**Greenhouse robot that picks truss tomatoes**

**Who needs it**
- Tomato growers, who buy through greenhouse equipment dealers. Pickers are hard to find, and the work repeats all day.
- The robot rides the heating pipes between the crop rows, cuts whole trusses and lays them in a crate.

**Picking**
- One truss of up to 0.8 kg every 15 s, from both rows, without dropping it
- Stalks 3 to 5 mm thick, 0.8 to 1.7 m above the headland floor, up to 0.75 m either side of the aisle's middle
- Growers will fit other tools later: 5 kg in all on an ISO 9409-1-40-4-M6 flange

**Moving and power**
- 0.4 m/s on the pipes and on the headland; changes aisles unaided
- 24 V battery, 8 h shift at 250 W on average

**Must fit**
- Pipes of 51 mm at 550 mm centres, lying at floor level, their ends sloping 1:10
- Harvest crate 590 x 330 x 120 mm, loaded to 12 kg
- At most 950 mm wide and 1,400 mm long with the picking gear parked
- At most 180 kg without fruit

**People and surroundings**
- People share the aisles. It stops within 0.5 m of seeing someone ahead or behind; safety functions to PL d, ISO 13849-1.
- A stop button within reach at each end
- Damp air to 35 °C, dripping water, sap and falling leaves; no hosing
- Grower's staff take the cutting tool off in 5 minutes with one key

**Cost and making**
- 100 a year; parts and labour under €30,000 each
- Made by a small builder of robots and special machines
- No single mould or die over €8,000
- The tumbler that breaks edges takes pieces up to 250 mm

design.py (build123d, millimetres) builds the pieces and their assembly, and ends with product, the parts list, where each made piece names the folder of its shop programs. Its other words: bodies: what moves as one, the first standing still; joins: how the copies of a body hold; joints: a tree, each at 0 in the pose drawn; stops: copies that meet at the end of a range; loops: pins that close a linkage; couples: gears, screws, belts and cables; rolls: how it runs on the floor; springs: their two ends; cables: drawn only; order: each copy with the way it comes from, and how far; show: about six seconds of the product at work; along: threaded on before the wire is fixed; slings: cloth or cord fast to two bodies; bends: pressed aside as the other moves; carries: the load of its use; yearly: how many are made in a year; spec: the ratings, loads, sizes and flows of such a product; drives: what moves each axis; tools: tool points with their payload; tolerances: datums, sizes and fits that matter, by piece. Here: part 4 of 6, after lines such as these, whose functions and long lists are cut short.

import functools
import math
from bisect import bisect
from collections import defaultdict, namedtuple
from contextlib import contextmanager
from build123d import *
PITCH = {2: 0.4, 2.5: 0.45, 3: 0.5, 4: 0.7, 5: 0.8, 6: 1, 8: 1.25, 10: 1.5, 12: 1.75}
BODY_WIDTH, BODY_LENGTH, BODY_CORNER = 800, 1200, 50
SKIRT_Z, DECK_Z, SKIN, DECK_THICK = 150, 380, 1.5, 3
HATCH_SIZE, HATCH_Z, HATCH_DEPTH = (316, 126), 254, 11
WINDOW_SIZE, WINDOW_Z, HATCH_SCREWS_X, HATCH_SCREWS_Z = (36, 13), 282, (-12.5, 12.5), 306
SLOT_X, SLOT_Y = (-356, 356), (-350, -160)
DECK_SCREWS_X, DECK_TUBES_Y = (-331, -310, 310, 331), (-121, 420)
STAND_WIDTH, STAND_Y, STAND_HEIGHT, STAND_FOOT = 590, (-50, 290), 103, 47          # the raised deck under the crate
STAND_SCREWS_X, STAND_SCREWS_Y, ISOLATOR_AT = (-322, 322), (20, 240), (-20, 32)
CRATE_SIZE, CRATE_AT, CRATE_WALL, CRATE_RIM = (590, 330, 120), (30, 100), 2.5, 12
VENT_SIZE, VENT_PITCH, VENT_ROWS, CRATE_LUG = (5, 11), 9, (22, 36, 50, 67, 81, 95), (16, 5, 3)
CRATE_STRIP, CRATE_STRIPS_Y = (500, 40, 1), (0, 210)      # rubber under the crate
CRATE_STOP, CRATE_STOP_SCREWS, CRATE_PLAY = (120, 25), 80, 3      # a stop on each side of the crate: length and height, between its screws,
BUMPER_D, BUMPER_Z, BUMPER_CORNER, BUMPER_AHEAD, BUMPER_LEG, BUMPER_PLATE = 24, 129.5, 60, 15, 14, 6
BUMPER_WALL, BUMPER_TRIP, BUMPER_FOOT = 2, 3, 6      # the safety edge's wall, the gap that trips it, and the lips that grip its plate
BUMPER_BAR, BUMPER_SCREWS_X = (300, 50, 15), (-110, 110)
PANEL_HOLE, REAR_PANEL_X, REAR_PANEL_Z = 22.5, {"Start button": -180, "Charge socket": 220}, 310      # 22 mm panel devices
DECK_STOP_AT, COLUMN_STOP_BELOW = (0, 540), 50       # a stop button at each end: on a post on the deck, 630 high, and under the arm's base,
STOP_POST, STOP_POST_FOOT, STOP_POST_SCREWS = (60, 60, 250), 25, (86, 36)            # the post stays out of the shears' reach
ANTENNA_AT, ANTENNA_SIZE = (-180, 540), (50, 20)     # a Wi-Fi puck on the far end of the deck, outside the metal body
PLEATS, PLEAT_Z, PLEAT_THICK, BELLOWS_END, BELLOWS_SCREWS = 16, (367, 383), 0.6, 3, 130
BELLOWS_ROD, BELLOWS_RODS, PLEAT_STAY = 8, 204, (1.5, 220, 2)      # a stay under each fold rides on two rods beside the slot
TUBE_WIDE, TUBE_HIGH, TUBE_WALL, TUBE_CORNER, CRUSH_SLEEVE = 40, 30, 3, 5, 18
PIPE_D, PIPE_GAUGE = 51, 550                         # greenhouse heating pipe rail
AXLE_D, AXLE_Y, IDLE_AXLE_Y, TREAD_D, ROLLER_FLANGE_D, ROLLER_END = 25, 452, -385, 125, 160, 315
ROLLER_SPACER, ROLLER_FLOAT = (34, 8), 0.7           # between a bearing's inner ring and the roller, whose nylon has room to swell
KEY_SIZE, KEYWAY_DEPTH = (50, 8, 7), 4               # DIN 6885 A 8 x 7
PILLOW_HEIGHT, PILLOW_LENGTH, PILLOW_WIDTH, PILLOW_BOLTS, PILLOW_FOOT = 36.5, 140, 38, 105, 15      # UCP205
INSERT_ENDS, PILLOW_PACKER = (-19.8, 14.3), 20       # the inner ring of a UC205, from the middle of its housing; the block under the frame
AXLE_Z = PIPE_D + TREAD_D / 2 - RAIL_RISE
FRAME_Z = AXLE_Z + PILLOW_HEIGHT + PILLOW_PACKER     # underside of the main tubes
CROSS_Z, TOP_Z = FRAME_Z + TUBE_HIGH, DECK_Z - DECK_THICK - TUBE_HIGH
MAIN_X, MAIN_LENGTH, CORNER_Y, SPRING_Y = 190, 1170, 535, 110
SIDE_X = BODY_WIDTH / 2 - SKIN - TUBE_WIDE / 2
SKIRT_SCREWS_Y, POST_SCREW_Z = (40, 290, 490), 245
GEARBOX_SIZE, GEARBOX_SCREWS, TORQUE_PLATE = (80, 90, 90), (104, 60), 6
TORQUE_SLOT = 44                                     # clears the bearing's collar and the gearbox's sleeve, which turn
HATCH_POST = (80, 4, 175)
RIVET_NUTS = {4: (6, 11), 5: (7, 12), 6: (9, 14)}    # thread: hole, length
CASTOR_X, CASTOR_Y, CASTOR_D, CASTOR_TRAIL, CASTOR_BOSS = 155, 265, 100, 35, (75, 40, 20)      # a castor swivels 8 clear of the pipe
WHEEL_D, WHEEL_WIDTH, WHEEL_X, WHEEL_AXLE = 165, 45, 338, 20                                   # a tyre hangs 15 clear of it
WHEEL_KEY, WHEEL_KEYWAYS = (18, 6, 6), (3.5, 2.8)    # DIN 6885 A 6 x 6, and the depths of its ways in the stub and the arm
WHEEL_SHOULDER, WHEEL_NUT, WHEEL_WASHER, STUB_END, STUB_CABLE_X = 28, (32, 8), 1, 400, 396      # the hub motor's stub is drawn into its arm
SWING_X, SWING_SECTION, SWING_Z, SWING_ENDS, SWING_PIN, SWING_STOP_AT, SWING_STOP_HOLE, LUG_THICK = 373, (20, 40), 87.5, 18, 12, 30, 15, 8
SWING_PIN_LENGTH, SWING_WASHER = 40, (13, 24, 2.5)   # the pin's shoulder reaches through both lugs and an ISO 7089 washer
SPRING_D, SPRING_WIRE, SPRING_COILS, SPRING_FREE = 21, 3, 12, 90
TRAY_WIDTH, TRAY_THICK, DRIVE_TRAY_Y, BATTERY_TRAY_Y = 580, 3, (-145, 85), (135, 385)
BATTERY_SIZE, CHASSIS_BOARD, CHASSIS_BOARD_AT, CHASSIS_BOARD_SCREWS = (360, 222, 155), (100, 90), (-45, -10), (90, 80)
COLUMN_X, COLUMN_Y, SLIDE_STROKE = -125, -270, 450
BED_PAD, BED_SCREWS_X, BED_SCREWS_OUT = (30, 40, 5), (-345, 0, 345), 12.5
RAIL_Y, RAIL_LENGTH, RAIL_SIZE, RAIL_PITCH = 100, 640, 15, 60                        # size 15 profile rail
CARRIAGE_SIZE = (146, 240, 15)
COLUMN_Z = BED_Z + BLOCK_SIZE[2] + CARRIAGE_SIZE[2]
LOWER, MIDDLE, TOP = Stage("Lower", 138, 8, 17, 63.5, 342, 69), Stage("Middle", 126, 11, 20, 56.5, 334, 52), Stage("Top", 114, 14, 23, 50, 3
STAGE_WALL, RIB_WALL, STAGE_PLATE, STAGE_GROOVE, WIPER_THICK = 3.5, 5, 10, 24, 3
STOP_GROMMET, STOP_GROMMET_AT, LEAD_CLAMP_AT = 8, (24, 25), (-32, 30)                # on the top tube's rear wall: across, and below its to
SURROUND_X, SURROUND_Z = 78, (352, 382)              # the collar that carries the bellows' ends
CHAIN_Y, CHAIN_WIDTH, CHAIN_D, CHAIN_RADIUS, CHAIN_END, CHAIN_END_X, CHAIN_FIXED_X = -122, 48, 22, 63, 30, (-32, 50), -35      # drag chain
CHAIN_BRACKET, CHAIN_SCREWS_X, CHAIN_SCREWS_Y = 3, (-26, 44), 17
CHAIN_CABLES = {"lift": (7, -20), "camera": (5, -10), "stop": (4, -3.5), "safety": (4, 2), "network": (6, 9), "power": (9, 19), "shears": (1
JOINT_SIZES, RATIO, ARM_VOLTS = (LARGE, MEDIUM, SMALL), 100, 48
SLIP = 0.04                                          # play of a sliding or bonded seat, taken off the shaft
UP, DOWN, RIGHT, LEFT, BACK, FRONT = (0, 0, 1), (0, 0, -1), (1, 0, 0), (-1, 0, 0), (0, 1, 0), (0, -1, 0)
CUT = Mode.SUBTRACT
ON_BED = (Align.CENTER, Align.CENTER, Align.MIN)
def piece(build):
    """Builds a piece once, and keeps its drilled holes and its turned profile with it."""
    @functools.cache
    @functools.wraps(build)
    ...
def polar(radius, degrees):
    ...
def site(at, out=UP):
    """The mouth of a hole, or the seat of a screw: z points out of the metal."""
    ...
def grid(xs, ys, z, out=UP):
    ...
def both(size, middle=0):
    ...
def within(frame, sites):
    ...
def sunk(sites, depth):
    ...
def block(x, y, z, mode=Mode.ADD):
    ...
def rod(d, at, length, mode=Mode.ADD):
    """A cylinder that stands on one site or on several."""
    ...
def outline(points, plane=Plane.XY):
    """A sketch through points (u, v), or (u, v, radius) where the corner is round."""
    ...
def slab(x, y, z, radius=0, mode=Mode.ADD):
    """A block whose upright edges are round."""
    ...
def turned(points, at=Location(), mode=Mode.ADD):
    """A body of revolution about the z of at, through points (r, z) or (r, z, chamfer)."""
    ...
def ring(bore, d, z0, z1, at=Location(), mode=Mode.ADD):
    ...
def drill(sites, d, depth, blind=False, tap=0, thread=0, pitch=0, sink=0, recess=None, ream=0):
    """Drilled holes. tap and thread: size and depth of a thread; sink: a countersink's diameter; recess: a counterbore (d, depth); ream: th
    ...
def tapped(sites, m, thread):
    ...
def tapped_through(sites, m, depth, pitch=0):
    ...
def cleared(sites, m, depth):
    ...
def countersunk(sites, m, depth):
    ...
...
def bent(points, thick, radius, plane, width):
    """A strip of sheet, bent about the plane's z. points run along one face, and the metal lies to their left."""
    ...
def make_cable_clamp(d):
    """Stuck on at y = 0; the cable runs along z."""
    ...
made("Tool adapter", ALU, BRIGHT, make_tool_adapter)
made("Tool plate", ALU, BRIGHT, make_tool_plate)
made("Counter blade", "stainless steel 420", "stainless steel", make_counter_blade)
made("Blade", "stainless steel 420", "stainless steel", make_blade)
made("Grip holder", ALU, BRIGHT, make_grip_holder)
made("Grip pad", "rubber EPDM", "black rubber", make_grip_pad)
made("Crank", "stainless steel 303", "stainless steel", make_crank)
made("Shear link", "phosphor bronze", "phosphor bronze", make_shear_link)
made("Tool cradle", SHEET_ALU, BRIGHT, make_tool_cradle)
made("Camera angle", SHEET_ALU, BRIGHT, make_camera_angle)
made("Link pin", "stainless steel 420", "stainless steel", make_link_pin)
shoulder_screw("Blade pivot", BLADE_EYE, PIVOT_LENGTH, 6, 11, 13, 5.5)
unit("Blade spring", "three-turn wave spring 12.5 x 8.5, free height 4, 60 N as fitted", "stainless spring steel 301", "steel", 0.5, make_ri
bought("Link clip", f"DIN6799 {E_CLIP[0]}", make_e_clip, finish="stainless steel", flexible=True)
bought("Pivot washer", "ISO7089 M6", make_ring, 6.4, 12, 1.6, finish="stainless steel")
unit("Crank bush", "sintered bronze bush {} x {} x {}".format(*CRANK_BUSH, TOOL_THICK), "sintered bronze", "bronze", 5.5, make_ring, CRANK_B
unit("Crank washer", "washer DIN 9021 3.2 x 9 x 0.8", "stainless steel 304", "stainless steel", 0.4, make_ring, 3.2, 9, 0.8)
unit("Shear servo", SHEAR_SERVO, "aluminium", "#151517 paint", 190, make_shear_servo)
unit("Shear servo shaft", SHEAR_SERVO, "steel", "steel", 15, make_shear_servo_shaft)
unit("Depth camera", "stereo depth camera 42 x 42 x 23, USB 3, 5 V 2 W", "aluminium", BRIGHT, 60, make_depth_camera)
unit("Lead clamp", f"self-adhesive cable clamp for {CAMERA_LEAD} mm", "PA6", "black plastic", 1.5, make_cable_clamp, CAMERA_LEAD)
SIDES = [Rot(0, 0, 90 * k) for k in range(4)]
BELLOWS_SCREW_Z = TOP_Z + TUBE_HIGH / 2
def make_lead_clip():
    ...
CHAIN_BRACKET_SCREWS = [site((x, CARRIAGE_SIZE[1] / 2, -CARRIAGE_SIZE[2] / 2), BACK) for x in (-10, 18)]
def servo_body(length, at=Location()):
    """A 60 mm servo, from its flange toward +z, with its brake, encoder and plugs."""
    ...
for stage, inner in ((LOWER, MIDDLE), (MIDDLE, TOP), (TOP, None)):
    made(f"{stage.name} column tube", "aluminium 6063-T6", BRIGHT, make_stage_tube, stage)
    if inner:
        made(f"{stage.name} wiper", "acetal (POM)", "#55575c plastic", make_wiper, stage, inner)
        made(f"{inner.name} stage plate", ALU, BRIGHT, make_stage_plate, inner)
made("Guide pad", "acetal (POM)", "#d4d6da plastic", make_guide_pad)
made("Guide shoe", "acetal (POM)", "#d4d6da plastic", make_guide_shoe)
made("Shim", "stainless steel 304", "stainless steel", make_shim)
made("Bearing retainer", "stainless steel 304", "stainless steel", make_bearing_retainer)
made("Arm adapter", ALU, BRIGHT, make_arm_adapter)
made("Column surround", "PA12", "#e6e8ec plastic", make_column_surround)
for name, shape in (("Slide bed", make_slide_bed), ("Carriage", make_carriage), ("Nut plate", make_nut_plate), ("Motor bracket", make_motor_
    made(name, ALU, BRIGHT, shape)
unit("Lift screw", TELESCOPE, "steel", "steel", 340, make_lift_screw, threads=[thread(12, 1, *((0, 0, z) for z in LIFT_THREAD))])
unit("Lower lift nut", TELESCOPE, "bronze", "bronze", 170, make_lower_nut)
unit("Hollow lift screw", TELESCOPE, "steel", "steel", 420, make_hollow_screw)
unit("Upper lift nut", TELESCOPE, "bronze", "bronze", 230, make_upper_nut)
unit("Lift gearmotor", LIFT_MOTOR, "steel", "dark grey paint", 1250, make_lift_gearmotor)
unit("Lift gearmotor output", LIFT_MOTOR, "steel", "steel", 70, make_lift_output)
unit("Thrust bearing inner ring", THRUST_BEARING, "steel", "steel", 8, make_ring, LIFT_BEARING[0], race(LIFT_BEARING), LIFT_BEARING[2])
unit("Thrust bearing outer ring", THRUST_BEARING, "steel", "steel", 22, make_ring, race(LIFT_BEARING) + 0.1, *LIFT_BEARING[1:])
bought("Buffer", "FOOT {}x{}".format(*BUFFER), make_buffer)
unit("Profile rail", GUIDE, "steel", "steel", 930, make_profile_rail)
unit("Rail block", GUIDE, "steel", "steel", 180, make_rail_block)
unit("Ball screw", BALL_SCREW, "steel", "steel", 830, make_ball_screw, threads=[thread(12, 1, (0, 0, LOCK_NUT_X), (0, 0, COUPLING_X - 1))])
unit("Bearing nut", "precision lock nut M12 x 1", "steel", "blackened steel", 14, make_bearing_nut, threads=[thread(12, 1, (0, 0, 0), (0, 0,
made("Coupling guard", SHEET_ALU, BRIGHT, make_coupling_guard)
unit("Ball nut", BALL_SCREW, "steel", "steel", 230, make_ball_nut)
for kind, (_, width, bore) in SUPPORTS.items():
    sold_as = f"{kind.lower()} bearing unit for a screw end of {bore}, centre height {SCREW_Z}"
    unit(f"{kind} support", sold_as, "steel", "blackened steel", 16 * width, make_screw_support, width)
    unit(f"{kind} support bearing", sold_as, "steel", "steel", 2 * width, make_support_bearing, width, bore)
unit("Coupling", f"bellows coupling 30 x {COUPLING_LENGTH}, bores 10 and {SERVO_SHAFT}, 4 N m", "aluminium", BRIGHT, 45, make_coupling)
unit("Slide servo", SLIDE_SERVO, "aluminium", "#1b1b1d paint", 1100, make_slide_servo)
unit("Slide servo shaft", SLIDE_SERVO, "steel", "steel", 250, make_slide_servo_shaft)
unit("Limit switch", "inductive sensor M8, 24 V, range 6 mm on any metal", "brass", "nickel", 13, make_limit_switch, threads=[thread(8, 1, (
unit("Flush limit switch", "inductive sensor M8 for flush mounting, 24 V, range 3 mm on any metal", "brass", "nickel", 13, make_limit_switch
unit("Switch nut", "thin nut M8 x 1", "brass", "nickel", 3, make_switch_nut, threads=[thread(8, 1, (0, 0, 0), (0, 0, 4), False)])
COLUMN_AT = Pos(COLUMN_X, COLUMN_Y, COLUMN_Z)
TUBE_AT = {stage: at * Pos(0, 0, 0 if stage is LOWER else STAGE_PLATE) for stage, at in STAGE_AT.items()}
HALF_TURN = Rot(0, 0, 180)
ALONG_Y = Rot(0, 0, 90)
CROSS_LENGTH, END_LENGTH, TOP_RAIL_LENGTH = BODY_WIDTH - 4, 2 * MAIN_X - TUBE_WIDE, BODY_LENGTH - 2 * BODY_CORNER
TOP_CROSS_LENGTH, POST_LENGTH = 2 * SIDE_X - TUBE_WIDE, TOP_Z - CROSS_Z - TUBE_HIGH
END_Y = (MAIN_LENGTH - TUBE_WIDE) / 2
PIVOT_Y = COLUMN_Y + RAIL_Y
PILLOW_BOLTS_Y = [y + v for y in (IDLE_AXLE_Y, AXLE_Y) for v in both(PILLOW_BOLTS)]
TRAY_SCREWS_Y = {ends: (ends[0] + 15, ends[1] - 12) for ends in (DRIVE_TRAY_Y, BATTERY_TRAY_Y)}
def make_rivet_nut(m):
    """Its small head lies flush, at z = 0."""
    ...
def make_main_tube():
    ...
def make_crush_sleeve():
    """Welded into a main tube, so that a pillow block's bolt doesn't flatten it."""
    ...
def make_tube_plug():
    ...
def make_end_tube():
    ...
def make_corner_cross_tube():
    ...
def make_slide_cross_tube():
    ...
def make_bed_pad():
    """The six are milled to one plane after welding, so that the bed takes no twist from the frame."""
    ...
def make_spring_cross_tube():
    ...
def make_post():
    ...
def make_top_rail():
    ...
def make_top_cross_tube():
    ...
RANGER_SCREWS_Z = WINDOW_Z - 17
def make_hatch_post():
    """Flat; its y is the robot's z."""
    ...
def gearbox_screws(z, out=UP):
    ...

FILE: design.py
@piece
def make_torque_plate():
    """Flat, about the axle, which enters it from below."""
    half, low, high, slot = GEARBOX_SCREWS[0] / 2 + 10, -GEARBOX_SCREWS[1] / 2 - 11, CROSS_Z - AXLE_Z - 8, TORQUE_SLOT / 2
    with BuildPart() as plate:
        extrude(outline([(-half, low, 5), (-slot, low, 3), (-slot, slot, 14), (slot, slot, 14), (slot, low, 3), (half, low, 5), (half, high, 5), (-half, high, 5)]), TORQUE_PLATE, dir=UP)
        tapped_through(gearbox_screws(TORQUE_PLATE), 6, TORQUE_PLATE)
    return plate.part


@piece
def make_swing_lug():
    """Flat, about the pivot."""
    top, half = CROSS_Z - SWING_Z, TUBE_WIDE / 2 - TUBE_CORNER
    with BuildPart() as lug:
        extrude(outline([(-half, top), (-half - 2, -17, 12), (SWING_STOP_AT + 17, -17, 12), (SWING_STOP_AT + 17, 14, 12), (half, top)]), LUG_THICK, dir=UP)
        drill(grid((0, SWING_STOP_AT), (0,), LUG_THICK), SWING_PIN + 0.3, LUG_THICK)
    return lug.part


@piece
def make_castor_boss():
    """About the castor's stem; its long end lies under the main tube."""
    length, width, height = CASTOR_BOSS
    with BuildPart() as boss:
        block((-width / 2, length - width / 2), both(width), (-height, 0))
        tapped_through([site((0, 0, -height), DOWN)], 12, height)
    return boss.part


# ================================================================ running gear
ROLLER_HUB = MAIN_X + INSERT_ENDS[1] + ROLLER_SPACER[1]
GEARBOX_X = MAIN_X - TUBE_WIDE / 2 - TORQUE_PLATE
KEYS_X = (-PIPE_GAUGE / 2, GEARBOX_X - GEARBOX_SIZE[0] / 2, PIPE_GAUGE / 2)
AXLE_LENGTH = 2 * (ROLLER_END + ROLLER_FLOAT)      # the end washers seat on the axle, not on the rollers
KEY_TOP = AXLE_D / 2 + 3.3


def key_shape(size, z0, z1, at=Location(), mode=Mode.ADD):
    extrude(oval(size[:2], Plane(at).offset(z0)), z1 - z0, mode=mode)


@piece
def make_axle():
    with BuildPart() as axle:
        rod(AXLE_D, site((-AXLE_LENGTH / 2, 0, 0), RIGHT), AXLE_LENGTH)
        for x in KEYS_X:
            key_shape(KEY_SIZE, AXLE_D / 2 - KEYWAY_DEPTH, AXLE_D, Pos(x, 0, 0), CUT)
        tapped([site((-AXLE_LENGTH / 2, 0, 0), LEFT), site((AXLE_LENGTH / 2, 0, 0), RIGHT)], 8, 20)
    return axle.part


@piece
def make_key(size):
    with BuildPart() as key:
        key_shape(size, 0, size[2])
    return key.part


@piece
def make_roller_spacer():
    """Bears on the bearing's inner ring only, and keeps the roller 3 clear of the pillow block's foot."""
    (d, length), bore = ROLLER_SPACER, AXLE_D / 2 + 0.1
    with BuildPart() as spacer:
        turned([(bore, 0, 0.5), (d / 2, 0, 0.3), (d / 2, length, 0.3), (bore, length, 0.5)])
    return spacer.part


@piece
def make_bearing_packer():
    """Sets an axle so low that the pipes lift the floor wheels clear."""
    with BuildPart() as packer:
        block(both(PILLOW_LENGTH), both(TUBE_WIDE), (-PILLOW_PACKER, 0))
        cleared(grid(both(PILLOW_BOLTS), (0,), 0), 10, PILLOW_PACKER)
    return packer.part


@piece
def make_rail_roller():
    """Its tread rides the 51 mm pipe, and its flange the pipe's inner side; z is the distance from the robot's middle."""
    flange, r = (PIPE_GAUGE - PIPE_D) / 2, ROLLER_FLANGE_D / 2      # it guides after 4 mm of drift
    with BuildPart() as roller:
        turned([(AXLE_D / 2, ROLLER_HUB, 0.5), (26, ROLLER_HUB, 1), (26, flange - 12), (r, flange - 12, 1.5), (r, flange - 4.5), (r - 4.5, flange - 1), (TREAD_D / 2, flange),
                (TREAD_D / 2, ROLLER_END, 2), (AXLE_D / 2, ROLLER_END, 0.5)])
        block((0, KEY_TOP), both(KEY_SIZE[1]), (ROLLER_HUB, ROLLER_END), CUT)
    return roller.part


PILLOW_SET_SCREW = site((0, -17, -15.5), FRONT)

@piece
def make_pillow_block():
    """About its bore, with the foot toward +y."""
    with BuildPart() as housing:
        block(both(PILLOW_LENGTH), (PILLOW_HEIGHT - PILLOW_FOOT, PILLOW_HEIGHT), both(PILLOW_WIDTH))
        rod(68, site((0, 0, -12)), 24)
        block(both(68), (0, PILLOW_HEIGHT), both(24))
        turned([(0, -20), (17.05, -20), (17.05, -7), (22.05, -7), (22.05, 7), (17.05, 7), (17.05, 20), (0, 20)], mode=CUT)
        drill([site((x, PILLOW_HEIGHT, 0), BACK) for x in both(PILLOW_BOLTS)], 12, PILLOW_FOOT)
    return housing.part


@piece
def make_pillow_insert():
    start, end = INSERT_ENDS
    with BuildPart() as inner:
        turned([(AXLE_D / 2, start), (17, start), (17, -6.95), (22, -6.95), (22, 6.95), (17, 6.95), (17, end), (AXLE_D / 2, end)])
        tapped_through([PILLOW_SET_SCREW], 5, 5)
    return inner.part


TRAVEL_SERVO_LENGTH, TRAVEL_SERVO_AT = 150, Plane((0, GEARBOX_SIZE[2] / 2, -GEARBOX_SIZE[0] / 2), DOWN, BACK).location


@piece
def make_travel_gearmotor():
    """About the axle; z = 0 is its flange, and the servo stands toward +y."""
    length, width, height = GEARBOX_SIZE
    with BuildPart() as case:
        slab(both(width), both(height), (-length, 0), 8)
        slab(both(GEARBOX_SCREWS[0] + 18), both(GEARBOX_SCREWS[1] + 18), (-8, 0), 6)
        servo_body(TRAVEL_SERVO_LENGTH, TRAVEL_SERVO_AT)
        turned([(0, 0), (20.05, 0), (20.05, -20), (30.05, -20), (30.05, 20 - length), (20.05, 20 - length), (20.05, -length), (0, -length)], mode=CUT)
        cleared(gearbox_screws(0), 6, 8)
    return case.part


@piece
def make_travel_output():
    length = GEARBOX_SIZE[0]
    with BuildPart() as sleeve:
        turned([(AXLE_D / 2, -1), (20, -1), (20, -20.05), (30, -20.05), (30, 20.05 - length), (20, 20.05 - length), (20, 1 - length), (AXLE_D / 2, 1 - length)])
        block(both(KEY_SIZE[1]), (0, KEY_TOP), (-length, 0), CUT)
    return sleeve.part


CASTOR_TOP = FRAME_Z - CASTOR_BOSS[2]


@piece
def make_castor_head():
    z = CASTOR_TOP
    with BuildPart() as head:
        turned([(0, z + 16), (6, z + 16, 0.6), (6, z), (28, z), (28, z - 6), (12, z - 6), (12, z - 14), (18, z - 14), (18, z - 17), (0, z - 17)])
    return head.part


@piece
def make_castor_fork():
    z, axle = CASTOR_TOP, CASTOR_D / 2
    with BuildPart() as fork:
        ring(24.1, 62, z - 13.95, z - 6.05)
        for y in (-19, 22):
            extrude(outline([(-20, z - 10), (20, z - 10), (CASTOR_TRAIL + 14, axle - 12, 8), (CASTOR_TRAIL - 16, axle - 12, 8)], Plane.XZ.offset(-y)), 3, dir=FRONT)
        rod(12, site((CASTOR_TRAIL, -25, axle), BACK), 50)
    return fork.part


@piece
def make_castor_wheel():
    r = CASTOR_D / 2
    with BuildPart() as wheel:
        turned([(6.05, -18.9), (14, -18.9), (14, -6), (r - 14, -6), (r - 14, -16), (r, -16, 3), (r, 16, 3), (r - 14, 16), (r - 14, 6), (14, 6), (14, 18.9), (6.05, 18.9)])
    return wheel.part


SWING_LENGTH = SPRING_Y - PIVOT_Y
WHEEL_AT = (-PIVOT_Y, WHEEL_D / 2 - SWING_Z)      # the floor wheel's axle on its arm: along, up
WHEEL_KEY_TOP = WHEEL_AXLE / 2 + WHEEL_KEYWAYS[1]
WHEEL_KEY_AT = Plane((WHEEL_AXLE / 2 - WHEEL_KEYWAYS[0], 0, SWING_X - WHEEL_X), UP, RIGHT).location
STUB_SEAT = both(SWING_SECTION[0], SWING_X - WHEEL_X)      # from the wheel's middle
STUB_THREAD = (STUB_SEAT[1] - 0.5, STUB_SEAT[1] + WHEEL_WASHER + WHEEL_NUT[1])
SWING_PLAY = math.degrees(2 * math.asin((SWING_STOP_HOLE - SWING_PIN + SLIP) / 4 / SWING_STOP_AT))
SPRING_FITTED = CROSS_Z - SWING_Z - SWING_SECTION[1] / 2


@piece
def make_swing_arm():
    """About its pivot, along y."""
    thick, height = SWING_SECTION
    with BuildPart() as arm:
        block(both(thick), (-SWING_ENDS, SWING_LENGTH + SWING_ENDS), both(height))
        drill([site((thick / 2, 0, 0), RIGHT)], SWING_PIN + 1.7, thick, ream=SWING_PIN + 2)
        drill([site((thick / 2, SWING_STOP_AT, 0), RIGHT)], SWING_STOP_HOLE, thick)
        drill([site((thick / 2, *WHEEL_AT), RIGHT)], WHEEL_AXLE - 0.3, thick, ream=WHEEL_AXLE)
        block(both(thick), (WHEEL_AT[0], WHEEL_AT[0] + WHEEL_KEY_TOP), both(WHEEL_KEY[1], WHEEL_AT[1]), CUT)
        drill([site((0, SWING_LENGTH, height / 2))], 7, 14, True, 8, 11, 1)
    return arm.part


@piece
def make_spring_peg():
    with BuildPart() as peg:
        turned([(0, -8), (4, -8, 0.6), (4, 0), (6.7, 0), (6.7, 14, 2), (0, 14)])
        socket(6, 14, 5)
    return peg.part


@piece
def make_wheel_spring():
    with BuildPart() as spring:
        ring(SPRING_D - 2 * SPRING_WIRE, SPRING_D, 0, SPRING_FITTED)
    return spring.part


@piece
def make_hub_stator():
    """About its stub, which points to +z; the cable leaves the stub's side, beyond the nut."""
    seat, r, shoulder, (start, stop), end = (WHEEL_AXLE - SLIP) / 2, WHEEL_AXLE / 2, WHEEL_SHOULDER / 2, STUB_THREAD, STUB_END - WHEEL_X
    with BuildPart() as stator:
        turned([(0, -15), (56, -15), (56, 15), (shoulder, 15), (shoulder, STUB_SEAT[0]), (seat, STUB_SEAT[0]), (seat, start), (r, start), (r, stop), (r - 1, stop + 1), (r - 1, end, 0.6), (0, end)])
        key_shape(WHEEL_KEY, 0, WHEEL_KEY[2], WHEEL_KEY_AT, CUT)
    return stator.part


@piece
def make_wheel_nut():
    """Tightened to 60 N m, it clamps the stub's shoulder on the arm with 15 kN; friction there carries 27 N m, and the key backs it."""
    d, height = WHEEL_NUT
    with BuildPart() as nut:
        turned([(WHEEL_AXLE / 2, 0), (d / 2, 0), (d / 2, height, 2), (WHEEL_AXLE / 2, height)])
        with PolarLocations(d / 2, 4):
            Box(4, 4, height, align=ON_BED, mode=CUT)
    return nut.part


@piece
def make_hub_rotor():
    half, bore = WHEEL_WIDTH / 2, WHEEL_SHOULDER / 2 + 0.05
    with BuildPart() as rotor:
        turned([(0, -half), (40, -half), (66, 4 - half), (66, half - 4), (40, half), (bore, half), (bore, 15.05), (56.5, 15.05), (56.5, -15.05), (0, -15.05)])
    return rotor.part


@piece
def make_hub_tyre():
    half = WHEEL_WIDTH / 2
    with BuildPart() as tyre:
        revolve(outline([(66, 2 - half), (WHEEL_D / 2, -half, 10), (WHEEL_D / 2, half, 10), (66, half - 2)], Plane.XZ))
    return tyre.part


# ================================================================ covers
SKIRT_HEIGHT = DECK_Z - DECK_THICK - SKIRT_Z
SKIRT_SEAM = 0.5


def skirt_screws(posts):
    """Of the near half: along the top rails, and on the posts."""
    spots = [(y, TOP_Z + TUBE_HIGH / 2) for y in SKIRT_SCREWS_Y] + [(y, POST_SCREW_Z) for y in posts]
    return [site((side * BODY_WIDTH / 2, -y, z), (side, 0, 0)) for side in (-1, 1) for y, z in spots]


def skirt_half(posts):
    x, y = BODY_WIDTH / 2, BODY_LENGTH / 2
    bent([(-x, -SKIRT_SEAM), (-x, -y), (x, -y), (x, -SKIRT_SEAM)], SKIN, BODY_CORNER - SKIN, Plane.XY.offset(SKIRT_Z), SKIRT_HEIGHT)
    cleared(skirt_screws(posts), 5, SKIN)


FRONT_POSTS, REAR_POSTS = (CORNER_Y,), (CORNER_Y, SPRING_Y)
HATCH_OPENING = tuple(size + 1.5 for size in HATCH_SIZE)


@piece
def make_front_skirt():
    with BuildPart() as skirt:
        skirt_half(FRONT_POSTS)
        block(both(HATCH_OPENING[0]), both(10, -BODY_LENGTH / 2), both(HATCH_OPENING[1], HATCH_Z), CUT)
    return skirt.part


def rear_panel(name):
    return site((REAR_PANEL_X[name], -BODY_LENGTH / 2, REAR_PANEL_Z), FRONT)


STANDING = Plane((0, 0, 0), RIGHT, FRONT).location
REAR_RANGER_AT = Pos(0, SKIN - BODY_LENGTH / 2, 0) * STANDING


def ranger_screws(z, out=UP):
    return grid(HATCH_SCREWS_X, (RANGER_SCREWS_Z,), z, out)


@piece
def make_rear_skirt():
    with BuildPart() as skirt:
        skirt_half(REAR_POSTS)
        extrude(oval(WINDOW_SIZE, Plane(REAR_RANGER_AT * Pos(0, WINDOW_Z, 0))), SKIN, mode=CUT)
        cleared(within(REAR_RANGER_AT, ranger_screws(SKIN)), 3, SKIN)
        drill([rear_panel(name) for name in REAR_PANEL_X], PANEL_HOLE, SKIN)
    return skirt.part


def pan(size, depth):
    """A sheet on z = 0 with its four edges folded up; size and depth are outside sizes, and the corners are open."""
    (length, width), corner = size, 2 * SKIN
    bent([(-length / 2, depth), (-length / 2, 0), (length / 2, 0), (length / 2, depth)], SKIN, SKIN, Plane.XZ.offset(corner - width / 2), width - 2 * corner)
    bent([(-width / 2, depth), (-width / 2, 0), (width / 2, 0), (width / 2, depth)], SKIN, SKIN, Plane.YZ.offset(corner - length / 2), length - 2 * corner)


@piece
def make_hatch():
    """A shallow pan, sunk in the skirt; its y is the robot's z."""
    with BuildPart() as hatch:
        pan(HATCH_SIZE, HATCH_DEPTH)
        with BuildSketch():
            with Locations((0, WINDOW_Z - HATCH_Z)):
                SlotOverall(*WINDOW_SIZE)
        extrude(amount=SKIN, mode=CUT)
        cleared(grid(HATCH_SCREWS_X, (HATCH_SCREWS_Z - HATCH_Z,), SKIN), 4, SKIN)
    return hatch.part


@piece
def make_range_sensor():
    """Behind the hatch post, in its coordinates, and behind the rear skirt."""
    with BuildPart() as sensor:
        slab(both(42), (RANGER_SCREWS_Z - 5, WINDOW_Z + 10), (-3, 0), 3)
        slab(both(42), both(20, WINDOW_Z), (-16, -3), 3)
        slab(both(WINDOW_SIZE[0] - 1), both(WINDOW_SIZE[1] - 1, WINDOW_Z), (0, HATCH_POST[1] + SKIN), 5.9)
        cleared(ranger_screws(0), 3, 3)
    return sensor.part


DECK_CABLE_HOLE, DECK_CABLE_D = (230, ISOLATOR_AT[0] + 10), 40
CABLE_CLAMP_AT = (350, SPRING_Y - TUBE_WIDE / 2, CROSS_Z + TUBE_HIGH / 2)      # of a floor wheel's cable


@piece
def make_deck():
    with BuildPart() as deck:
        slab(both(BODY_WIDTH), both(BODY_LENGTH), (-DECK_THICK, 0), BODY_CORNER)
        slab(SLOT_X, SLOT_Y, (-DECK_THICK, 0), 1.5, CUT)
        cleared(grid(DECK_SCREWS_X, DECK_TUBES_Y, 0) + grid(STAND_SCREWS_X, STAND_SCREWS_Y, 0), 5, DECK_THICK)
        drill([site((*DECK_CABLE_HOLE, 0))], DECK_CABLE_D, DECK_THICK)
        drill([site((*at, 0)) for at in (DECK_STOP_AT, ANTENNA_AT)], PANEL_HOLE, DECK_THICK)
        cleared(within(Pos(*DECK_STOP_AT), stop_post_screws(0)), 5, DECK_THICK)
    return deck.part


def stop_post_screws(z):
    return grid(*(both(size) for size in STOP_POST_SCREWS), z)


@piece
def make_stop_post():
    """A hoop that stands on the deck, with the far stop button in its top; the button's lead runs down inside it."""
    span, width, height = STOP_POST
    x, end = span / 2, span / 2 + STOP_POST_FOOT
    with BuildPart() as post:
        bent([(end, DECK_THICK), (x, DECK_THICK), (x, height), (-x, height), (-x, DECK_THICK), (-end, DECK_THICK)], DECK_THICK, DECK_THICK, Plane.XZ.offset(-width / 2), width)
        drill([site((0, 0, height))], PANEL_HOLE, DECK_THICK)
        cleared(stop_post_screws(DECK_THICK), 5, DECK_THICK)
    return post.part


@piece
def make_grommet(hole, bore, wall):
    """z = 0 is the wall's outer face."""
    r, inner, lip = hole / 2, bore / 2, min(2, hole / 10)
    with BuildPart() as grommet:
        turned([(inner, 2, 0.5), (r + 2, 2, 1), (r + 2, 0), (r, 0), (r, -wall), (r + lip, -wall), (r + lip, -wall - 2, lip / 2), (inner, -wall - 2, 0.5)])
    return grommet.part


@piece
def make_crate_strip():
    with BuildPart() as strip:
        slab(both(CRATE_STRIP[0]), both(CRATE_STRIP[1]), (0, CRATE_STRIP[2]), 2)
    return strip.part


ISOLATOR_SITE = site((STAND_WIDTH / 2, *ISOLATOR_AT), RIGHT)
# Behind the crate, to its left, in front and to its right: name, how far it reaches back under the crate to the deck's wall, and place above the main deck
CRATE_STOPS = [(name, reach, Pos(*CRATE_AT, STAND_HEIGHT) * side * Pos(0, size / 2 + CRATE_PLAY, 0)) for name, reach, side, size in zip(
    ("Crate stop", "Crate stop", "Front crate bracket", "Side crate bracket"),
    (0, 0, CRATE_SIZE[1] / 2 + CRATE_PLAY - CRATE_AT[1] + STAND_Y[0], CRATE_SIZE[0] / 2 + CRATE_PLAY + CRATE_AT[0] - STAND_WIDTH / 2),
    SIDES, CRATE_SIZE[1::-1] * 2)]


def crate_stop_screws(reach):
    """Through its foot, or through the leg that lies on the deck's wall."""
    return [site((x, SKIN - reach, -18), BACK) if reach else site((x, 11, SKIN)) for x in both(CRATE_STOP_SCREWS)]


@piece
def make_crate_stop(reach):
    """z = 0 is the top of the crate deck, and y = 0 the face toward the crate."""
    length, height = CRATE_STOP
    with BuildPart() as stop:
        bent([(0, height)] + ([(0, -3), (-reach, -3), (-reach, -28)] if reach else [(0, 0), (18, 0)]), SKIN, SKIN, Plane.YZ.offset(-length / 2), length)
        cleared(crate_stop_screws(reach), 5, SKIN)
    return stop.part


@piece
def make_crate_deck():
    """z = 0 is the main deck."""
    x, corner, (front, back) = STAND_WIDTH / 2, 2 * SKIN, STAND_Y
    with BuildPart() as stand:
        bent([(x + STAND_FOOT, SKIN), (x, SKIN), (x, STAND_HEIGHT), (-x, STAND_HEIGHT), (-x, SKIN), (-x - STAND_FOOT, SKIN)], SKIN, SKIN, Plane.XZ.offset(corner - back), back - front - 2 * corner)
        bent([(back, 1), (back, STAND_HEIGHT), (front, STAND_HEIGHT), (front, 1)], SKIN, SKIN, Plane.YZ.offset(corner - x), STAND_WIDTH - 2 * corner)
        cleared(grid(STAND_SCREWS_X, STAND_SCREWS_Y, SKIN), 5, SKIN)
        drill([ISOLATOR_SITE], PANEL_HOLE, SKIN)
        for _, reach, at in CRATE_STOPS:
            cleared(sunk(within(at, crate_stop_screws(reach)), SKIN), 5, SKIN)
    return stand.part


@piece
def make_crate():
    length, width, height = CRATE_SIZE
    x, y = length / 2 - 8, width / 2 - 8      # the walls stand inside the rim
    vents = [start + VENT_PITCH * k for start in (-162.5, -104, 59, 117.5, 175, 229) for k in range(6)]
    with BuildPart() as crate:
        slab(both(2 * x), both(2 * y), (0, height), 8)
        for z in ((0, 9), (height - CRATE_RIM, height)):
            slab(both(length), both(width), z, 12)
        for side in SIDES[::2]:
            with Locations(*[side * Pos(u, -y - 2, height / 2) for u in (-x + 10, -169, -111, -52, 52, 111, 169, x - 3.5)], *[side * Pos(x + 2, v, height / 2) * Rot(0, 0, 90) for v in (-y + 10, -62, 62, y - 10)]):
                Box(2.5, 10, height - 2)      # ribs
            with Locations(*[side * Pos(u, -y - 3, height) for u in (-270, -111, 111, 270)]):
                Box(*CRATE_LUG, align=ON_BED)      # stacking lugs
        slab(both(2 * (x - CRATE_WALL)), both(2 * (y - CRATE_WALL)), (CRATE_WALL, height), 5.5, CUT)
        with Locations(*[side * Pos(u, -y, z) for side in SIDES[::2] for u in vents for z in VENT_ROWS],
                       *[side * Pos(x, end * (72 + VENT_PITCH * k), z) * Rot(0, 0, 90) for side in SIDES[::2] for end in (-1, 1) for k in range(6) for z in VENT_ROWS]):
            Box(VENT_SIZE[0], 10, VENT_SIZE[1], mode=CUT)
        for side in SIDES[::2]:
            with Locations(side * Pos(x, 0, height - 32)):
                Box(10, 90, 24, mode=CUT)      # hand holes
            rod(7, [side * site((u, -y - 1, z), BACK) for u in (-185, -258) for z in (30, 88)], 5, CUT)      # for a label's clips
    return crate.part


@piece
def make_bellows(length):
    """From the column's surround at x = 0 to the top rail."""
    low, high = PLEAT_Z
    run = (length - 2 * BELLOWS_END - PLEAT_THICK) / (2 * PLEATS)
    folds = [(BELLOWS_END + PLEAT_THICK / 2 + k * run, high if k % 2 else low) for k in range(2 * PLEATS + 1)]
    rise = PLEAT_THICK * math.hypot(run, high - low) / run
    folds[0], folds[-1] = (BELLOWS_END - 0.5, low), (length - BELLOWS_END + 0.5, low)
    width = SLOT_Y[1] - SLOT_Y[0] - 4
    with BuildPart() as bellows:
        extrude(outline([(u, z + rise / 2) for u, z in folds] + [(u, z - rise / 2) for u, z in folds[::-1]], Plane.XZ), width / 2, both=True)
        with Locations(*[(u, 0, BELLOWS_SCREW_Z + BELLOWS_ROD / 2) for u, _ in folds[2:-1:2]]):
            Box(*PLEAT_STAY, align=ON_BED)
        block((0, BELLOWS_END), both(width), (BELLOWS_SCREW_Z - 7, SURROUND_Z[1]))
        block((length - BELLOWS_END, length), both(width), (BELLOWS_SCREW_Z - 7, DECK_Z - DECK_THICK - 0.5))
        for x, d in ((BELLOWS_END, 3.2), (length, 4.5)):
            drill([site((x, y, BELLOWS_SCREW_Z), RIGHT) for y in both(BELLOWS_SCREWS)], d, BELLOWS_END)
    return bellows.part


@piece
def make_bellows_rod():
    """Pushed through both top rails; the skirt shuts it in."""
    length = BODY_WIDTH - 2 * SKIN - 0.5
    with BuildPart() as bar:
        rod(BELLOWS_ROD, site((-length / 2, 0, 0), RIGHT), length)
    return bar.part


BUMPER_FRONT = -BODY_LENGTH / 2 - BUMPER_AHEAD
BUMPER_BACK = BUMPER_FRONT + BUMPER_CORNER + BUMPER_LEG
BUMPER_SWITCH = BUMPER_D / 2 - BUMPER_WALL - BUMPER_TRIP / 2      # the switching chamber, ahead of the middle of the nose


@piece
def make_bumper_plate():
    """Its rim lies under the skirt's face, so that only rubber stands ahead of the body."""
    x, y, corner = BODY_WIDTH / 2 - BUMPER_AHEAD, BUMPER_FRONT + BUMPER_AHEAD, BUMPER_CORNER - BUMPER_AHEAD
    with BuildPart() as plate:
        extrude(outline([(-x, BUMPER_BACK), (-x, y, corner), (x, y, corner), (x, BUMPER_BACK)]), BUMPER_PLATE / 2, both=True)
        cleared(grid(BUMPER_SCREWS_X, (-END_Y,), BUMPER_PLATE / 2), 6, BUMPER_PLATE)
    return plate.part


@piece
def make_bumper():
    """A pressure-sensitive rubber edge, 27 deep, on the rim of its plate. It trips after 3, and the chamber behind then gives 18 more."""
    x, r, foot = BODY_WIDTH / 2, BUMPER_D / 2, BUMPER_PLATE / 2 + BUMPER_WALL
    with BuildSketch() as chamber:
        Circle(r - BUMPER_WALL)
        Polygon(polar(r - BUMPER_WALL, -70), (BUMPER_AHEAD - BUMPER_WALL, -foot), (BUMPER_AHEAD - BUMPER_WALL, foot), polar(r - BUMPER_WALL, 70), align=None)
        with Locations((BUMPER_TRIP / 2 + BUMPER_WALL - BUMPER_SWITCH, 0)):
            Rectangle(r, BUMPER_D, align=(Align.MAX, Align.CENTER), mode=CUT)
    with BuildPart() as bumper:
        with BuildLine() as path:
            FilletPolyline((-x, BUMPER_BACK), (-x, BUMPER_FRONT), (x, BUMPER_FRONT), (x, BUMPER_BACK), radius=BUMPER_CORNER)
        with BuildSketch(Plane((-x, BUMPER_BACK, 0), RIGHT, FRONT)):
            Circle(r)
            Polygon(polar(r, -70), (BUMPER_AHEAD + BUMPER_FOOT, -foot), (BUMPER_AHEAD + BUMPER_FOOT, foot), polar(r, 70), align=None)
            with Locations((BUMPER_AHEAD, 0)):
                Rectangle(BUMPER_D, BUMPER_PLATE, align=(Align.MIN, Align.CENTER), mode=CUT)
            with Locations((-BUMPER_SWITCH, 0)):
                SlotOverall(2 * BUMPER_TRIP, BUMPER_TRIP, rotation=90, mode=CUT)
            add(chamber.sketch, mode=CUT)
        sweep(path=path.line)
    return bumper.part


@piece
def make_bumper_bar():
    length, width, height = BUMPER_BAR
    with BuildPart() as bar:
        block(both(length), both(width, -END_Y), (0, height))
        cleared(grid(BUMPER_SCREWS_X, (-END_Y,), height), 6, height)
    return bar.part


@piece
def make_panel_device(head, height, behind):
    """A 22 mm panel device; z = 0 is the panel's face."""
    with BuildPart() as device:
        turned([(0, -behind), (9, -behind), (9, -14), (11, -14), (11, 0), (14.5, 0), (14.5, height / 3), (head / 2, height / 3 + 1), (head / 2, height, 2), (0, height)])
    return device.part


ANTENNA_STUD = 14


@piece
def make_antenna():
    """Its radome seals on the deck at z = 0, which is its ground plane; the lead leaves through the stud"""
    d, height = ANTENNA_SIZE
    with BuildPart() as puck:
        turned([(0, -ANTENNA_STUD), (11, -ANTENNA_STUD, 0.6), (11, 0), (d / 2, 0), (d / 2, height), (0, height)])
        fillet(puck.edges().sort_by(Axis.Z)[-1], height / 2)
    return puck.part


# ================================================================ electrics: name, what it is, tray, place, size (x, y, z), grams
DEVICES = {
    "Safety relay": ("configurable safety relay 24 V 5 W, with stop, 8.2 kOhm edge, OSSD and warning inputs, speed monitor for three encoders, safe outputs, "
                     "three safe contacts 60 V 3 A, manual reset and CAN", DRIVE_TRAY_Y, (-268, -10), (44, 110, 100), 380, "yellow plastic"),
    "Vision computer": ("fanless vision computer 12 V 40 W, with Ethernet, CAN, USB 3, inertial sensor, and Wi-Fi on an RP-SMA socket for an outside antenna", DRIVE_TRAY_Y, (-172, -20), (130, 120, 60), 1200, "#2a2c30 paint"),
    "Travel drive": ("servo drive 24 V, 25 A, 60 A peak, with brake output, safe torque off, creep input, encoder output and CAN", DRIVE_TRAY_Y, (45, -10), (40, 120, 90), 450, "#2a2c30 paint"),
    "Slide drive": ("servo drive 24 V, 12 A, 35 A peak, with brake output, safe torque off and CAN", DRIVE_TRAY_Y, (95, -10), (32, 110, 75), 300, "#2a2c30 paint"),
    "Lift drive": ("DC motor drive 24 V, 10 A, 20 A peak, with brake output, safe torque off, encoder and limit inputs and CAN", DRIVE_TRAY_Y, (142, -10), (30, 100, 70), 220, "#2a2c30 paint"),
    "Fuse block": ("distribution block 32 V 100 A, with minus bar, five switched and three live fuses", DRIVE_TRAY_Y, (178, -10), (26, 130, 50), 240, "black plastic"),
    "Wheel drive": ("two-channel hub motor drive 24 V, 2 x 15 A, 30 A peak, with brake outputs, safe torque off, creep input, encoder outputs and CAN", DRIVE_TRAY_Y, (238, -10), (80, 130, 32), 430, "#2a2c30 paint"),
    "Arm converter": (f"DC converter 20-32 V to {ARM_VOLTS} V, limited to 12 A, with brake chopper at 50 V", BATTERY_TRAY_Y, (-245, 198), (74, 90, 50), 750, BRIGHT),
    "Computer converter": ("DC converter 20-32 V to 12 V, 8 A", BATTERY_TRAY_Y, (-245, 322), (64, 74, 32), 260, BRIGHT),
    **{f"Contactor-{k}": ("safety contactor 24 V coil 4 W, 100 A, with mirror contact", BATTERY_TRAY_Y, (x, 198), (56, 60, 62), 400, "black plastic") for k, x in ((1, 260), (2, 200))},
    "Precharge unit": ("precharge unit 24 V: relay 30 A and resistor 1.5 Ohm 50 W", BATTERY_TRAY_Y, (210, 322), (50, 70, 32), 160, BRIGHT),
    "Main fuse": ("fuse holder with 80 A fuse, 32 V", BATTERY_TRAY_Y, (260, 322), (36, 80, 34), 110, "black plastic"),
    "Battery": ("lithium iron phosphate pack 25.6 V 100 Ah in a sealed case, with protection board, thermistor and fused charging port", BATTERY_TRAY_Y, (-12.5, 259), BATTERY_SIZE, 22500, "#27408b paint"),
}
EAR, TRAY_Z = 3.5, CROSS_Z + TRAY_THICK


def device_screws(size, z):
    return grid(both(size[0] - 40) if size[0] > 100 else (0,), both(size[1] + 14), z)


@piece
def make_device(size):
    """A cased unit on two mounting ears, with its terminal strip on top."""
    width, length, height = size
    with BuildPart() as case:
        slab(both(width), both(length + 26), (0, EAR), 3)
        slab(both(width), both(length), (EAR, height), 3)
        block(both(min(width - 8, 60)), both(length - 16), (height, height + 6))
        cleared(device_screws(size, EAR), 4, EAR)
    return case.part


def chassis_board_screws(z):
    return grid(*(both(size) for size in CHASSIS_BOARD_SCREWS), z)


CHAIN_SHELF = TRAY_Z + 2 * CHAIN_RADIUS


FIXED_END_AT = Pos(CHAIN_FIXED_X, CHAIN_Y, TRAY_Z + CHAIN_END) * FLIP
MOVING_END_AT = Pos(COLUMN_X, CHAIN_Y, CHAIN_SHELF)
CHAIN_WALL = 3


def chain_screws(end, z):
    """Upright through an end of the chain, with their seats at the height z."""
    return [site((*spot(end, x, CHAIN_SCREWS_Y, 0)[:2], z)) for x in CHAIN_SCREWS_X]


def chain_way(name):
    """Where a cable enters an end of the chain."""
    return site((CHAIN_CABLES[name][1], -CHAIN_WIDTH / 2, CHAIN_END / 2), FRONT)


@piece
def make_chain_end():
    """Its two halves close on the cables, which run through unbroken; they are drawn as one."""
    (start, end), half = CHAIN_END_X, CHAIN_WIDTH / 2
    with BuildPart() as housing:
        slab(CHAIN_END_X, both(CHAIN_WIDTH), (0, CHAIN_END), 2)
        block((start + CHAIN_WALL, end - CHAIN_WALL), (CHAIN_WALL - half, half / 2), (CHAIN_WALL, CHAIN_END - CHAIN_WALL), CUT)
        drill([site((end, 0, CHAIN_END / 2), RIGHT)], CHAIN_D + 0.1, CHAIN_WALL)
        for name, (d, _) in CHAIN_CABLES.items():
            drill([chain_way(name)], d + 0.1, CHAIN_WALL)
        cleared(chain_screws(Location(), CHAIN_END), 4, CHAIN_END)
    return housing.part


@piece
def make_chain_bracket():
    """In the column's coordinates."""
    edge, top = CARRIAGE_SIZE[1] / 2, CHAIN_SHELF - COLUMN_Z
    with BuildPart() as bracket:
        bent([(CHAIN_Y + CHAIN_WIDTH / 2 - COLUMN_Y, top), (edge, top), (edge, -CARRIAGE_SIZE[2])], CHAIN_BRACKET, CHAIN_BRACKET, Plane.YZ.offset(CHAIN_END_X[0]), CHAIN_END_X[1] - CHAIN_END_X[0])
        cleared(sunk(CHAIN_BRACKET_SCREWS, -CHAIN_BRACKET), 4, CHAIN_BRACKET)
        tapped_through(chain_screws(COLUMN_AT.inverse() * MOVING_END_AT, top), 4, CHAIN_BRACKET)
    return bracket.part


@piece
def make_tray(ends):
    with BuildPart() as tray:
        slab(both(TRAY_WIDTH), ends, (-TRAY_THICK, 0), 8)
        countersunk(grid(both(2 * MAIN_X), TRAY_SCREWS_Y[ends], 0), 4, TRAY_THICK)
        for _, on, at, size, _, _ in DEVICES.values():
            if on == ends:
                tapped_through(within(Pos(*at), device_screws(size, 0)), 4, TRAY_THICK)
        if ends == DRIVE_TRAY_Y:
            tapped_through(within(Pos(*CHASSIS_BOARD_AT), chassis_board_screws(0)), 3, TRAY_THICK)
            tapped_through(chain_screws(FIXED_END_AT, 0), 4, TRAY_THICK)
    return tray.part


@piece
def make_chassis_board():
    with BuildPart() as board:
        slab(*(both(size) for size in CHASSIS_BOARD), (0, 1.6), 3)
        rod(3.2, chassis_board_screws(0), 1.6, CUT)
    return board.part


FRAME_PAINT = "#3a3d42 paint"
for name, shape in (("Main tube", make_main_tube), ("End tube", make_end_tube), ("Corner cross tube", make_corner_cross_tube), ("Slide cross tube", make_slide_cross_tube),
                    ("Spring cross tube", make_spring_cross_tube), ("Post", make_post), ("Top rail", make_top_rail), ("Top cross tube", make_top_cross_tube),
                    ("Hatch post", make_hatch_post), ("Torque plate", make_torque_plate), ("Swing lug", make_swing_lug), ("Castor boss", make_castor_boss),
                    ("Crush sleeve", make_crush_sleeve), ("Bed pad", make_bed_pad)):
    made(name, STEEL, FRAME_PAINT, shape)
for m, (_, length) in RIVET_NUTS.items():
    unit(f"Rivet nut M{m}", f"knurled rivet nut M{m} x {length}, small countersunk head", "steel", "zinc steel", m / 3, make_rivet_nut, m, threads=[thread(m, PITCH[m], (0, 0, 0), (0, 0, -length), False)])
bought("Tube plug", f"ribbed plug for {TUBE_WIDE} x {TUBE_HIGH} tube", make_tube_plug, material="LDPE", finish="black plastic", grams=6)
made("Axle", "steel C45", "zinc steel", make_axle)
made("Rail roller", "PA6", "#202124 plastic", make_rail_roller)
made("Roller spacer", "stainless steel 303", "stainless steel", make_roller_spacer)
made("Bearing packer", ALU, BRIGHT, make_bearing_packer)
made("Swing arm", ALU, BRIGHT, make_swing_arm)
made("Wheel spring", "spring steel", "zinc steel", make_wheel_spring)
for name, shape in (("Front skirt", make_front_skirt), ("Rear skirt", make_rear_skirt), ("Hatch", make_hatch), ("Crate deck", make_crate_deck)):
    made(name, "steel DC01", WHITE, shape)
made("Deck", SHEET_ALU, WHITE, make_deck)
for name, reach, _ in CRATE_STOPS:
    made(name, "steel DC01", WHITE, make_crate_stop, reach)
made("Stop post", "steel DC01", "#f2c200 paint", make_stop_post)
made("Bellows rod", "stainless steel 304", "stainless steel", make_bellows_rod)
made("Bumper plate", SHEET_ALU, BRIGHT, make_bumper_plate)
made("Bumper bar", ALU, "#141416 paint", make_bumper_bar)
made("Drive tray", "galvanised steel DX51D", "zinc steel", make_tray, DRIVE_TRAY_Y)
made("Battery tray", "galvanised steel DX51D", "zinc steel", make_tray, BATTERY_TRAY_Y)
made("Chain bracket", "galvanised steel DX51D", "zinc steel", make_chain_bracket)
unit("Chain end", "split end housing of a drag chain, with strain relief for seven cables", "PA6", "black plastic", 60, make_chain_end)
made("Chassis board", "FR4", "green plastic", make_chassis_board)
TRAVEL_MOTOR = "geared servo motor 24 V 400 W with brake and encoder, right-angle 20:1, hollow shaft 25"
HUB_MOTOR = f"hub motor {WHEEL_D} x {WHEEL_WIDTH}, 24 V 200 W, 8 N m, with brake, encoder, solid tyre and a keyed stub of {WHEEL_AXLE} with M{WHEEL_AXLE} x 1"
CASTOR = f"swivel castor {CASTOR_D} x 32, 150 kg, M12 stem"

for name, size, grams in (("Key", KEY_SIZE, 21), ("Wheel key", WHEEL_KEY, 5)):
    unit(name, "parallel key DIN 6885 A {1} x {2} x {0}".format(*size), "steel C45", "steel", grams, make_key, size)
unit("Wheel washer", f"shim ring DIN 988 {WHEEL_AXLE} x {WHEEL_SHOULDER} x {WHEEL_WASHER}", "steel", "zinc steel", 2.4, make_ring, WHEEL_AXLE + 0.1, WHEEL_SHOULDER, WHEEL_WASHER)
unit("Wheel nut", f"self-locking slotted nut M{WHEEL_AXLE} x 1", "steel", "zinc steel", 25, make_wheel_nut, threads=[thread(WHEEL_AXLE, 1, (0, 0, 0), (0, 0, WHEEL_NUT[1]), False)])
unit("End washer", "washer DIN 440 R 9 x 34 x 3", "stainless steel 304", "stainless steel", 20, make_ring, 9, 34, 3)
unit("Pillow block", "pillow block bearing UCP205, sealed", "cast iron", "#2f5d8a paint", 620, make_pillow_block)
unit("Pillow block insert", "pillow block bearing UCP205, sealed", "steel", "steel", 180, make_pillow_insert)
unit("Travel gearmotor", TRAVEL_MOTOR, "aluminium", "#1b1b1d paint", 4000, make_travel_gearmotor)
unit("Travel gearmotor output", TRAVEL_MOTOR, "steel", "steel", 800, make_travel_output)
unit("Castor head", CASTOR, "steel", "zinc steel", 150, make_castor_head, threads=[thread(12, PITCH[12], (0, 0, CASTOR_TOP), (0, 0, CASTOR_TOP + 16))])
unit("Castor fork", CASTOR, "steel", "zinc steel", 300, make_castor_fork)
unit("Castor wheel", CASTOR, "PA6", "dark grey plastic", 200, make_castor_wheel)
unit("Hub motor stator", HUB_MOTOR, "steel", "steel", 1550, make_hub_stator, threads=[thread(WHEEL_AXLE, 1, *((0, 0, z) for z in STUB_THREAD))])
unit("Hub motor rotor", HUB_MOTOR, "aluminium", "#1b1b1d paint", 1000, make_hub_rotor)
unit("Hub motor tyre", HUB_MOTOR, "rubber NR", "black rubber", 400, make_hub_tyre)
unit("Swing bush", f"sintered bronze bush {SWING_PIN} x {SWING_PIN + 2} x {SWING_SECTION[0]}", "sintered bronze", "bronze", 6, make_ring, SWING_PIN, SWING_PIN + 2.03, SWING_SECTION[0])
unit("Spring peg", "spring guide pin 13.4 x 14, M8 x 1", "steel", "zinc steel", 17, make_spring_peg, threads=[thread(8, 1, (0, 0, 0), (0, 0, -8))])
shoulder_screw("Swing pin", SWING_PIN, SWING_PIN_LENGTH, 10, 14, 18, 8)
bought("Swing washer", f"ISO7089 M{SWING_PIN}", make_ring, *SWING_WASHER, finish="stainless steel")
unit("Range sensor", "ultrasonic safety sensor 24 V 1 W, PL d, 2.5 m, with a warning field, a protective field and two OSSD outputs", "ABS", "#0c0c0e plastic", 25, make_range_sensor)
unit("Grommet", f"open grommet for a hole of {DECK_CABLE_D} in {DECK_THICK} mm sheet", "rubber EPDM", "black rubber", 5, make_grommet, DECK_CABLE_D, DECK_CABLE_D - 8, DECK_THICK)
unit("Small grommet", f"grommet for a 4 mm lead and a hole of {STOP_GROMMET} in a {RIB_WALL} mm wall", "rubber EPDM", "black rubber", 0.5, make_grommet, STOP_GROMMET, 4.1, RIB_WALL)
unit("Post grommet", f"grommet for a 5 mm lead and a hole of {PANEL_HOLE} in {DECK_THICK} mm sheet", "rubber EPDM", "black rubber", 4, make_grommet, PANEL_HOLE, 5.1, DECK_THICK)
unit("Lead clip", "screw-down cable eye for 4 mm", "PA6", "black plastic", 0.2, make_lead_clip)
unit("Crate strip", "self-adhesive non-slip strip {} x {} x {}".format(*CRATE_STRIP), "rubber EPDM", "grey rubber", 24, make_crate_strip)
unit("Cable clamp", "self-adhesive cable clamp for 7 mm", "PA6", "black plastic", 3, make_cable_clamp, 7)
unit("Crate", "vented harvest crate {} x {} x {}".format(*CRATE_SIZE), "PP", "#12922b plastic", 1200, make_crate)
unit("Bumper", f"safety edge {BUMPER_D} high on a {BUMPER_PLATE} mm rim, 8.2 kOhm, trips after {BUMPER_TRIP} mm, overtravel 18 mm", "rubber EPDM", "black rubber", 400, make_bumper)
BELLOWS_LENGTHS = {"Left": SIDE_X - TUBE_WIDE / 2 - SURROUND_X + COLUMN_X, "Right": SIDE_X - TUBE_WIDE / 2 - SURROUND_X - COLUMN_X}
for side, length in BELLOWS_LENGTHS.items():
    unit(f"{side} bellows", f"pleated way cover, {PLEATS} folds on glass-fibre stays, 55 to 510 long", "fabric", "#1d2026 plastic", 180, make_bellows, length)
for name, sold_as, finish, sizes in (("Stop button", "emergency stop button, two NC contacts, 24 V 2 A", "#d01818 plastic", (40, 34, 45)),
                                     ("Start button", "start and reset button, lit, 24 V 0.5 W", "#1fa03a plastic", (24, 12, 40)),
                                     ("Charge socket", "charging socket 29.2 V 20 A, with cap", "black plastic", (28, 14, 30)),
                                     ("Isolator", "battery isolator switch 32 V 100 A", "black plastic", (32, 24, 45))):
    unit(name, sold_as, "PA6", finish, 70, make_panel_device, *sizes, threads=[thread(22, 1, (0, 0, 0), (0, 0, -14))])
unit("Antenna", "screw-mount Wi-Fi antenna 2.4 and 5 GHz, {} x {}, IP67, M22 x 1, with a coaxial lead of 1 m and an RP-SMA plug".format(*ANTENNA_SIZE), "ASA", "#eef0f3 plastic", 60, make_antenna,
     threads=[thread(22, 1, (0, 0, 0), (0, 0, -ANTENNA_STUD))])
unit("Panel nut", "ring nut M22 x 1", "PA6", "black plastic", 3, make_ring, 22, 29, 6, threads=[thread(22, 1, (0, 0, 0), (0, 0, 6), False)])
for name, (sold_as, _, _, size, grams, finish) in DEVICES.items():
    unit(name.split("-")[0], sold_as, "ABS V0" if "plastic" in finish else "aluminium", finish, grams, make_device, size)

HATCH_POST_AT = Pos(0, -MAIN_LENGTH / 2, 0) * STANDING
COLUMN_CLAMP_AT = TUBE_AT[TOP] * Pos(LEAD_CLAMP_AT[0], TOP.width / 2, TOP.length - LEAD_CLAMP_AT[1]) * HALF_TURN


def across(x, y, z, side=1):
    """A frame whose z points along the robot's x, outward on that side, and whose y is up."""
    return Plane((x, y, z), (0, side, 0), (side, 0, 0)).location


def set_rivet_nuts(tube, at, holes):
    for m, (d, _) in RIVET_NUTS.items():
        for s in (at * site(h["at"], -Vector(h["along"])) for h in holes if h["sink"] and h["d"] == d):
            join(fit(f"Rivet nut M{m}", "chassis", s, way(s, UP), 16), tube, "crimp")


def build_frame():
    """MIG welded in a jig, and powder coated; then the rivet nuts are set."""
    c = "chassis"
    mains = fit("Main tube", c, [Pos(x, 0, FRAME_Z) * ALONG_Y for x in both(2 * MAIN_X)])
    ends = fit("End tube", c, [Pos(0, y, FRAME_Z) for y in both(2 * END_Y)], UP, 50)
    join(fit("Torque plate", c, across(GEARBOX_X, AXLE_Y, AXLE_Z), LEFT, 30), mains[1], "weld")
    join(fit("Hatch post", c, HATCH_POST_AT, FRONT, 30), ends[0], "weld")
    for main, x, side in zip(mains, both(2 * MAIN_X), (HALF_TURN, Location())):
        join(fit("Castor boss", c, [side * Pos(CASTOR_X, y, FRAME_Z) for y in both(2 * CASTOR_Y)], DOWN, 30), main, "weld")
        join(fit("Crush sleeve", c, [Pos(x, y, FRAME_Z) for y in PILLOW_BOLTS_Y], UP, 40), main, "weld")
    corners = fit("Corner cross tube", c, [Pos(0, y, CROSS_Z) for y in both(2 * CORNER_Y)], UP, 50)
    slides = fit("Slide cross tube", c, [Pos(0, COLUMN_Y, CROSS_Z) * side * Pos(0, RAIL_Y, 0) for side in SIDES[::2]], UP, 50)
    for tube, at in zip(slides, PLACES["Slide cross tube"]):
        join(fit("Bed pad", c, [at * Pos(x, 0, TUBE_HIGH) for x in BED_SCREWS_X], UP, 20), tube, "weld")
    spring = fit("Spring cross tube", c, Pos(0, SPRING_Y, CROSS_Z), UP, 50)
    for main in mains:
        join(ends + corners + slides + spring, main, "weld")
    gap = SWING_SECTION[0] / 2 + 0.5
    join(fit("Swing lug", c, [across(x + u, PIVOT_Y, SWING_Z) for x in both(2 * SWING_X) for u in (-gap - LUG_THICK, gap)], DOWN, 30), slides[0], "weld")
    rails = []
    for side in (-1, 1):
        posts = []
        for y, cross in zip((-CORNER_Y, CORNER_Y, SPRING_Y), corners + spring):
            posts += fit("Post", c, Plane((side * SIDE_X, y - side * TUBE_HIGH / 2, TOP_Z - POST_LENGTH / 2), UP, (0, side, 0)).location, UP, 50)
            join(posts[-1], cross, "weld")
        rails += fit("Top rail", c, Pos(0, 0, TOP_Z + TUBE_HIGH / 2) * Rot(0, 90 - 90 * side, 0) * Pos(SIDE_X, 0, -TUBE_HIGH / 2) * ALONG_Y, UP, 50)
        join(posts, rails[-1], "weld")
    tops = fit("Top cross tube", c, [Pos(0, y, TOP_Z) for y in DECK_TUBES_Y], UP, 50)
    for rail in rails:
        join(tops, rail, "weld")
    for name in ("Main tube", "End tube", "Post", "Top rail", "Top cross tube"):
        for k, at in enumerate(PLACES[name], 1):
            set_rivet_nuts(f"{name}-{k}", at, SHAPES[name]().holes)
    for tubes, x, z, length in ((mains, MAIN_X, FRAME_Z, MAIN_LENGTH), (rails, SIDE_X, TOP_Z, TOP_RAIL_LENGTH)):
        for tube, side in zip(tubes, (-1, 1)):
            for end in (-1, 1):
                join(fit("Tube plug", c, Plane((side * x, end * length / 2, z + TUBE_HIGH / 2), RIGHT, (0, end, 0)).location, (0, end, 0), 20), tube, "press")
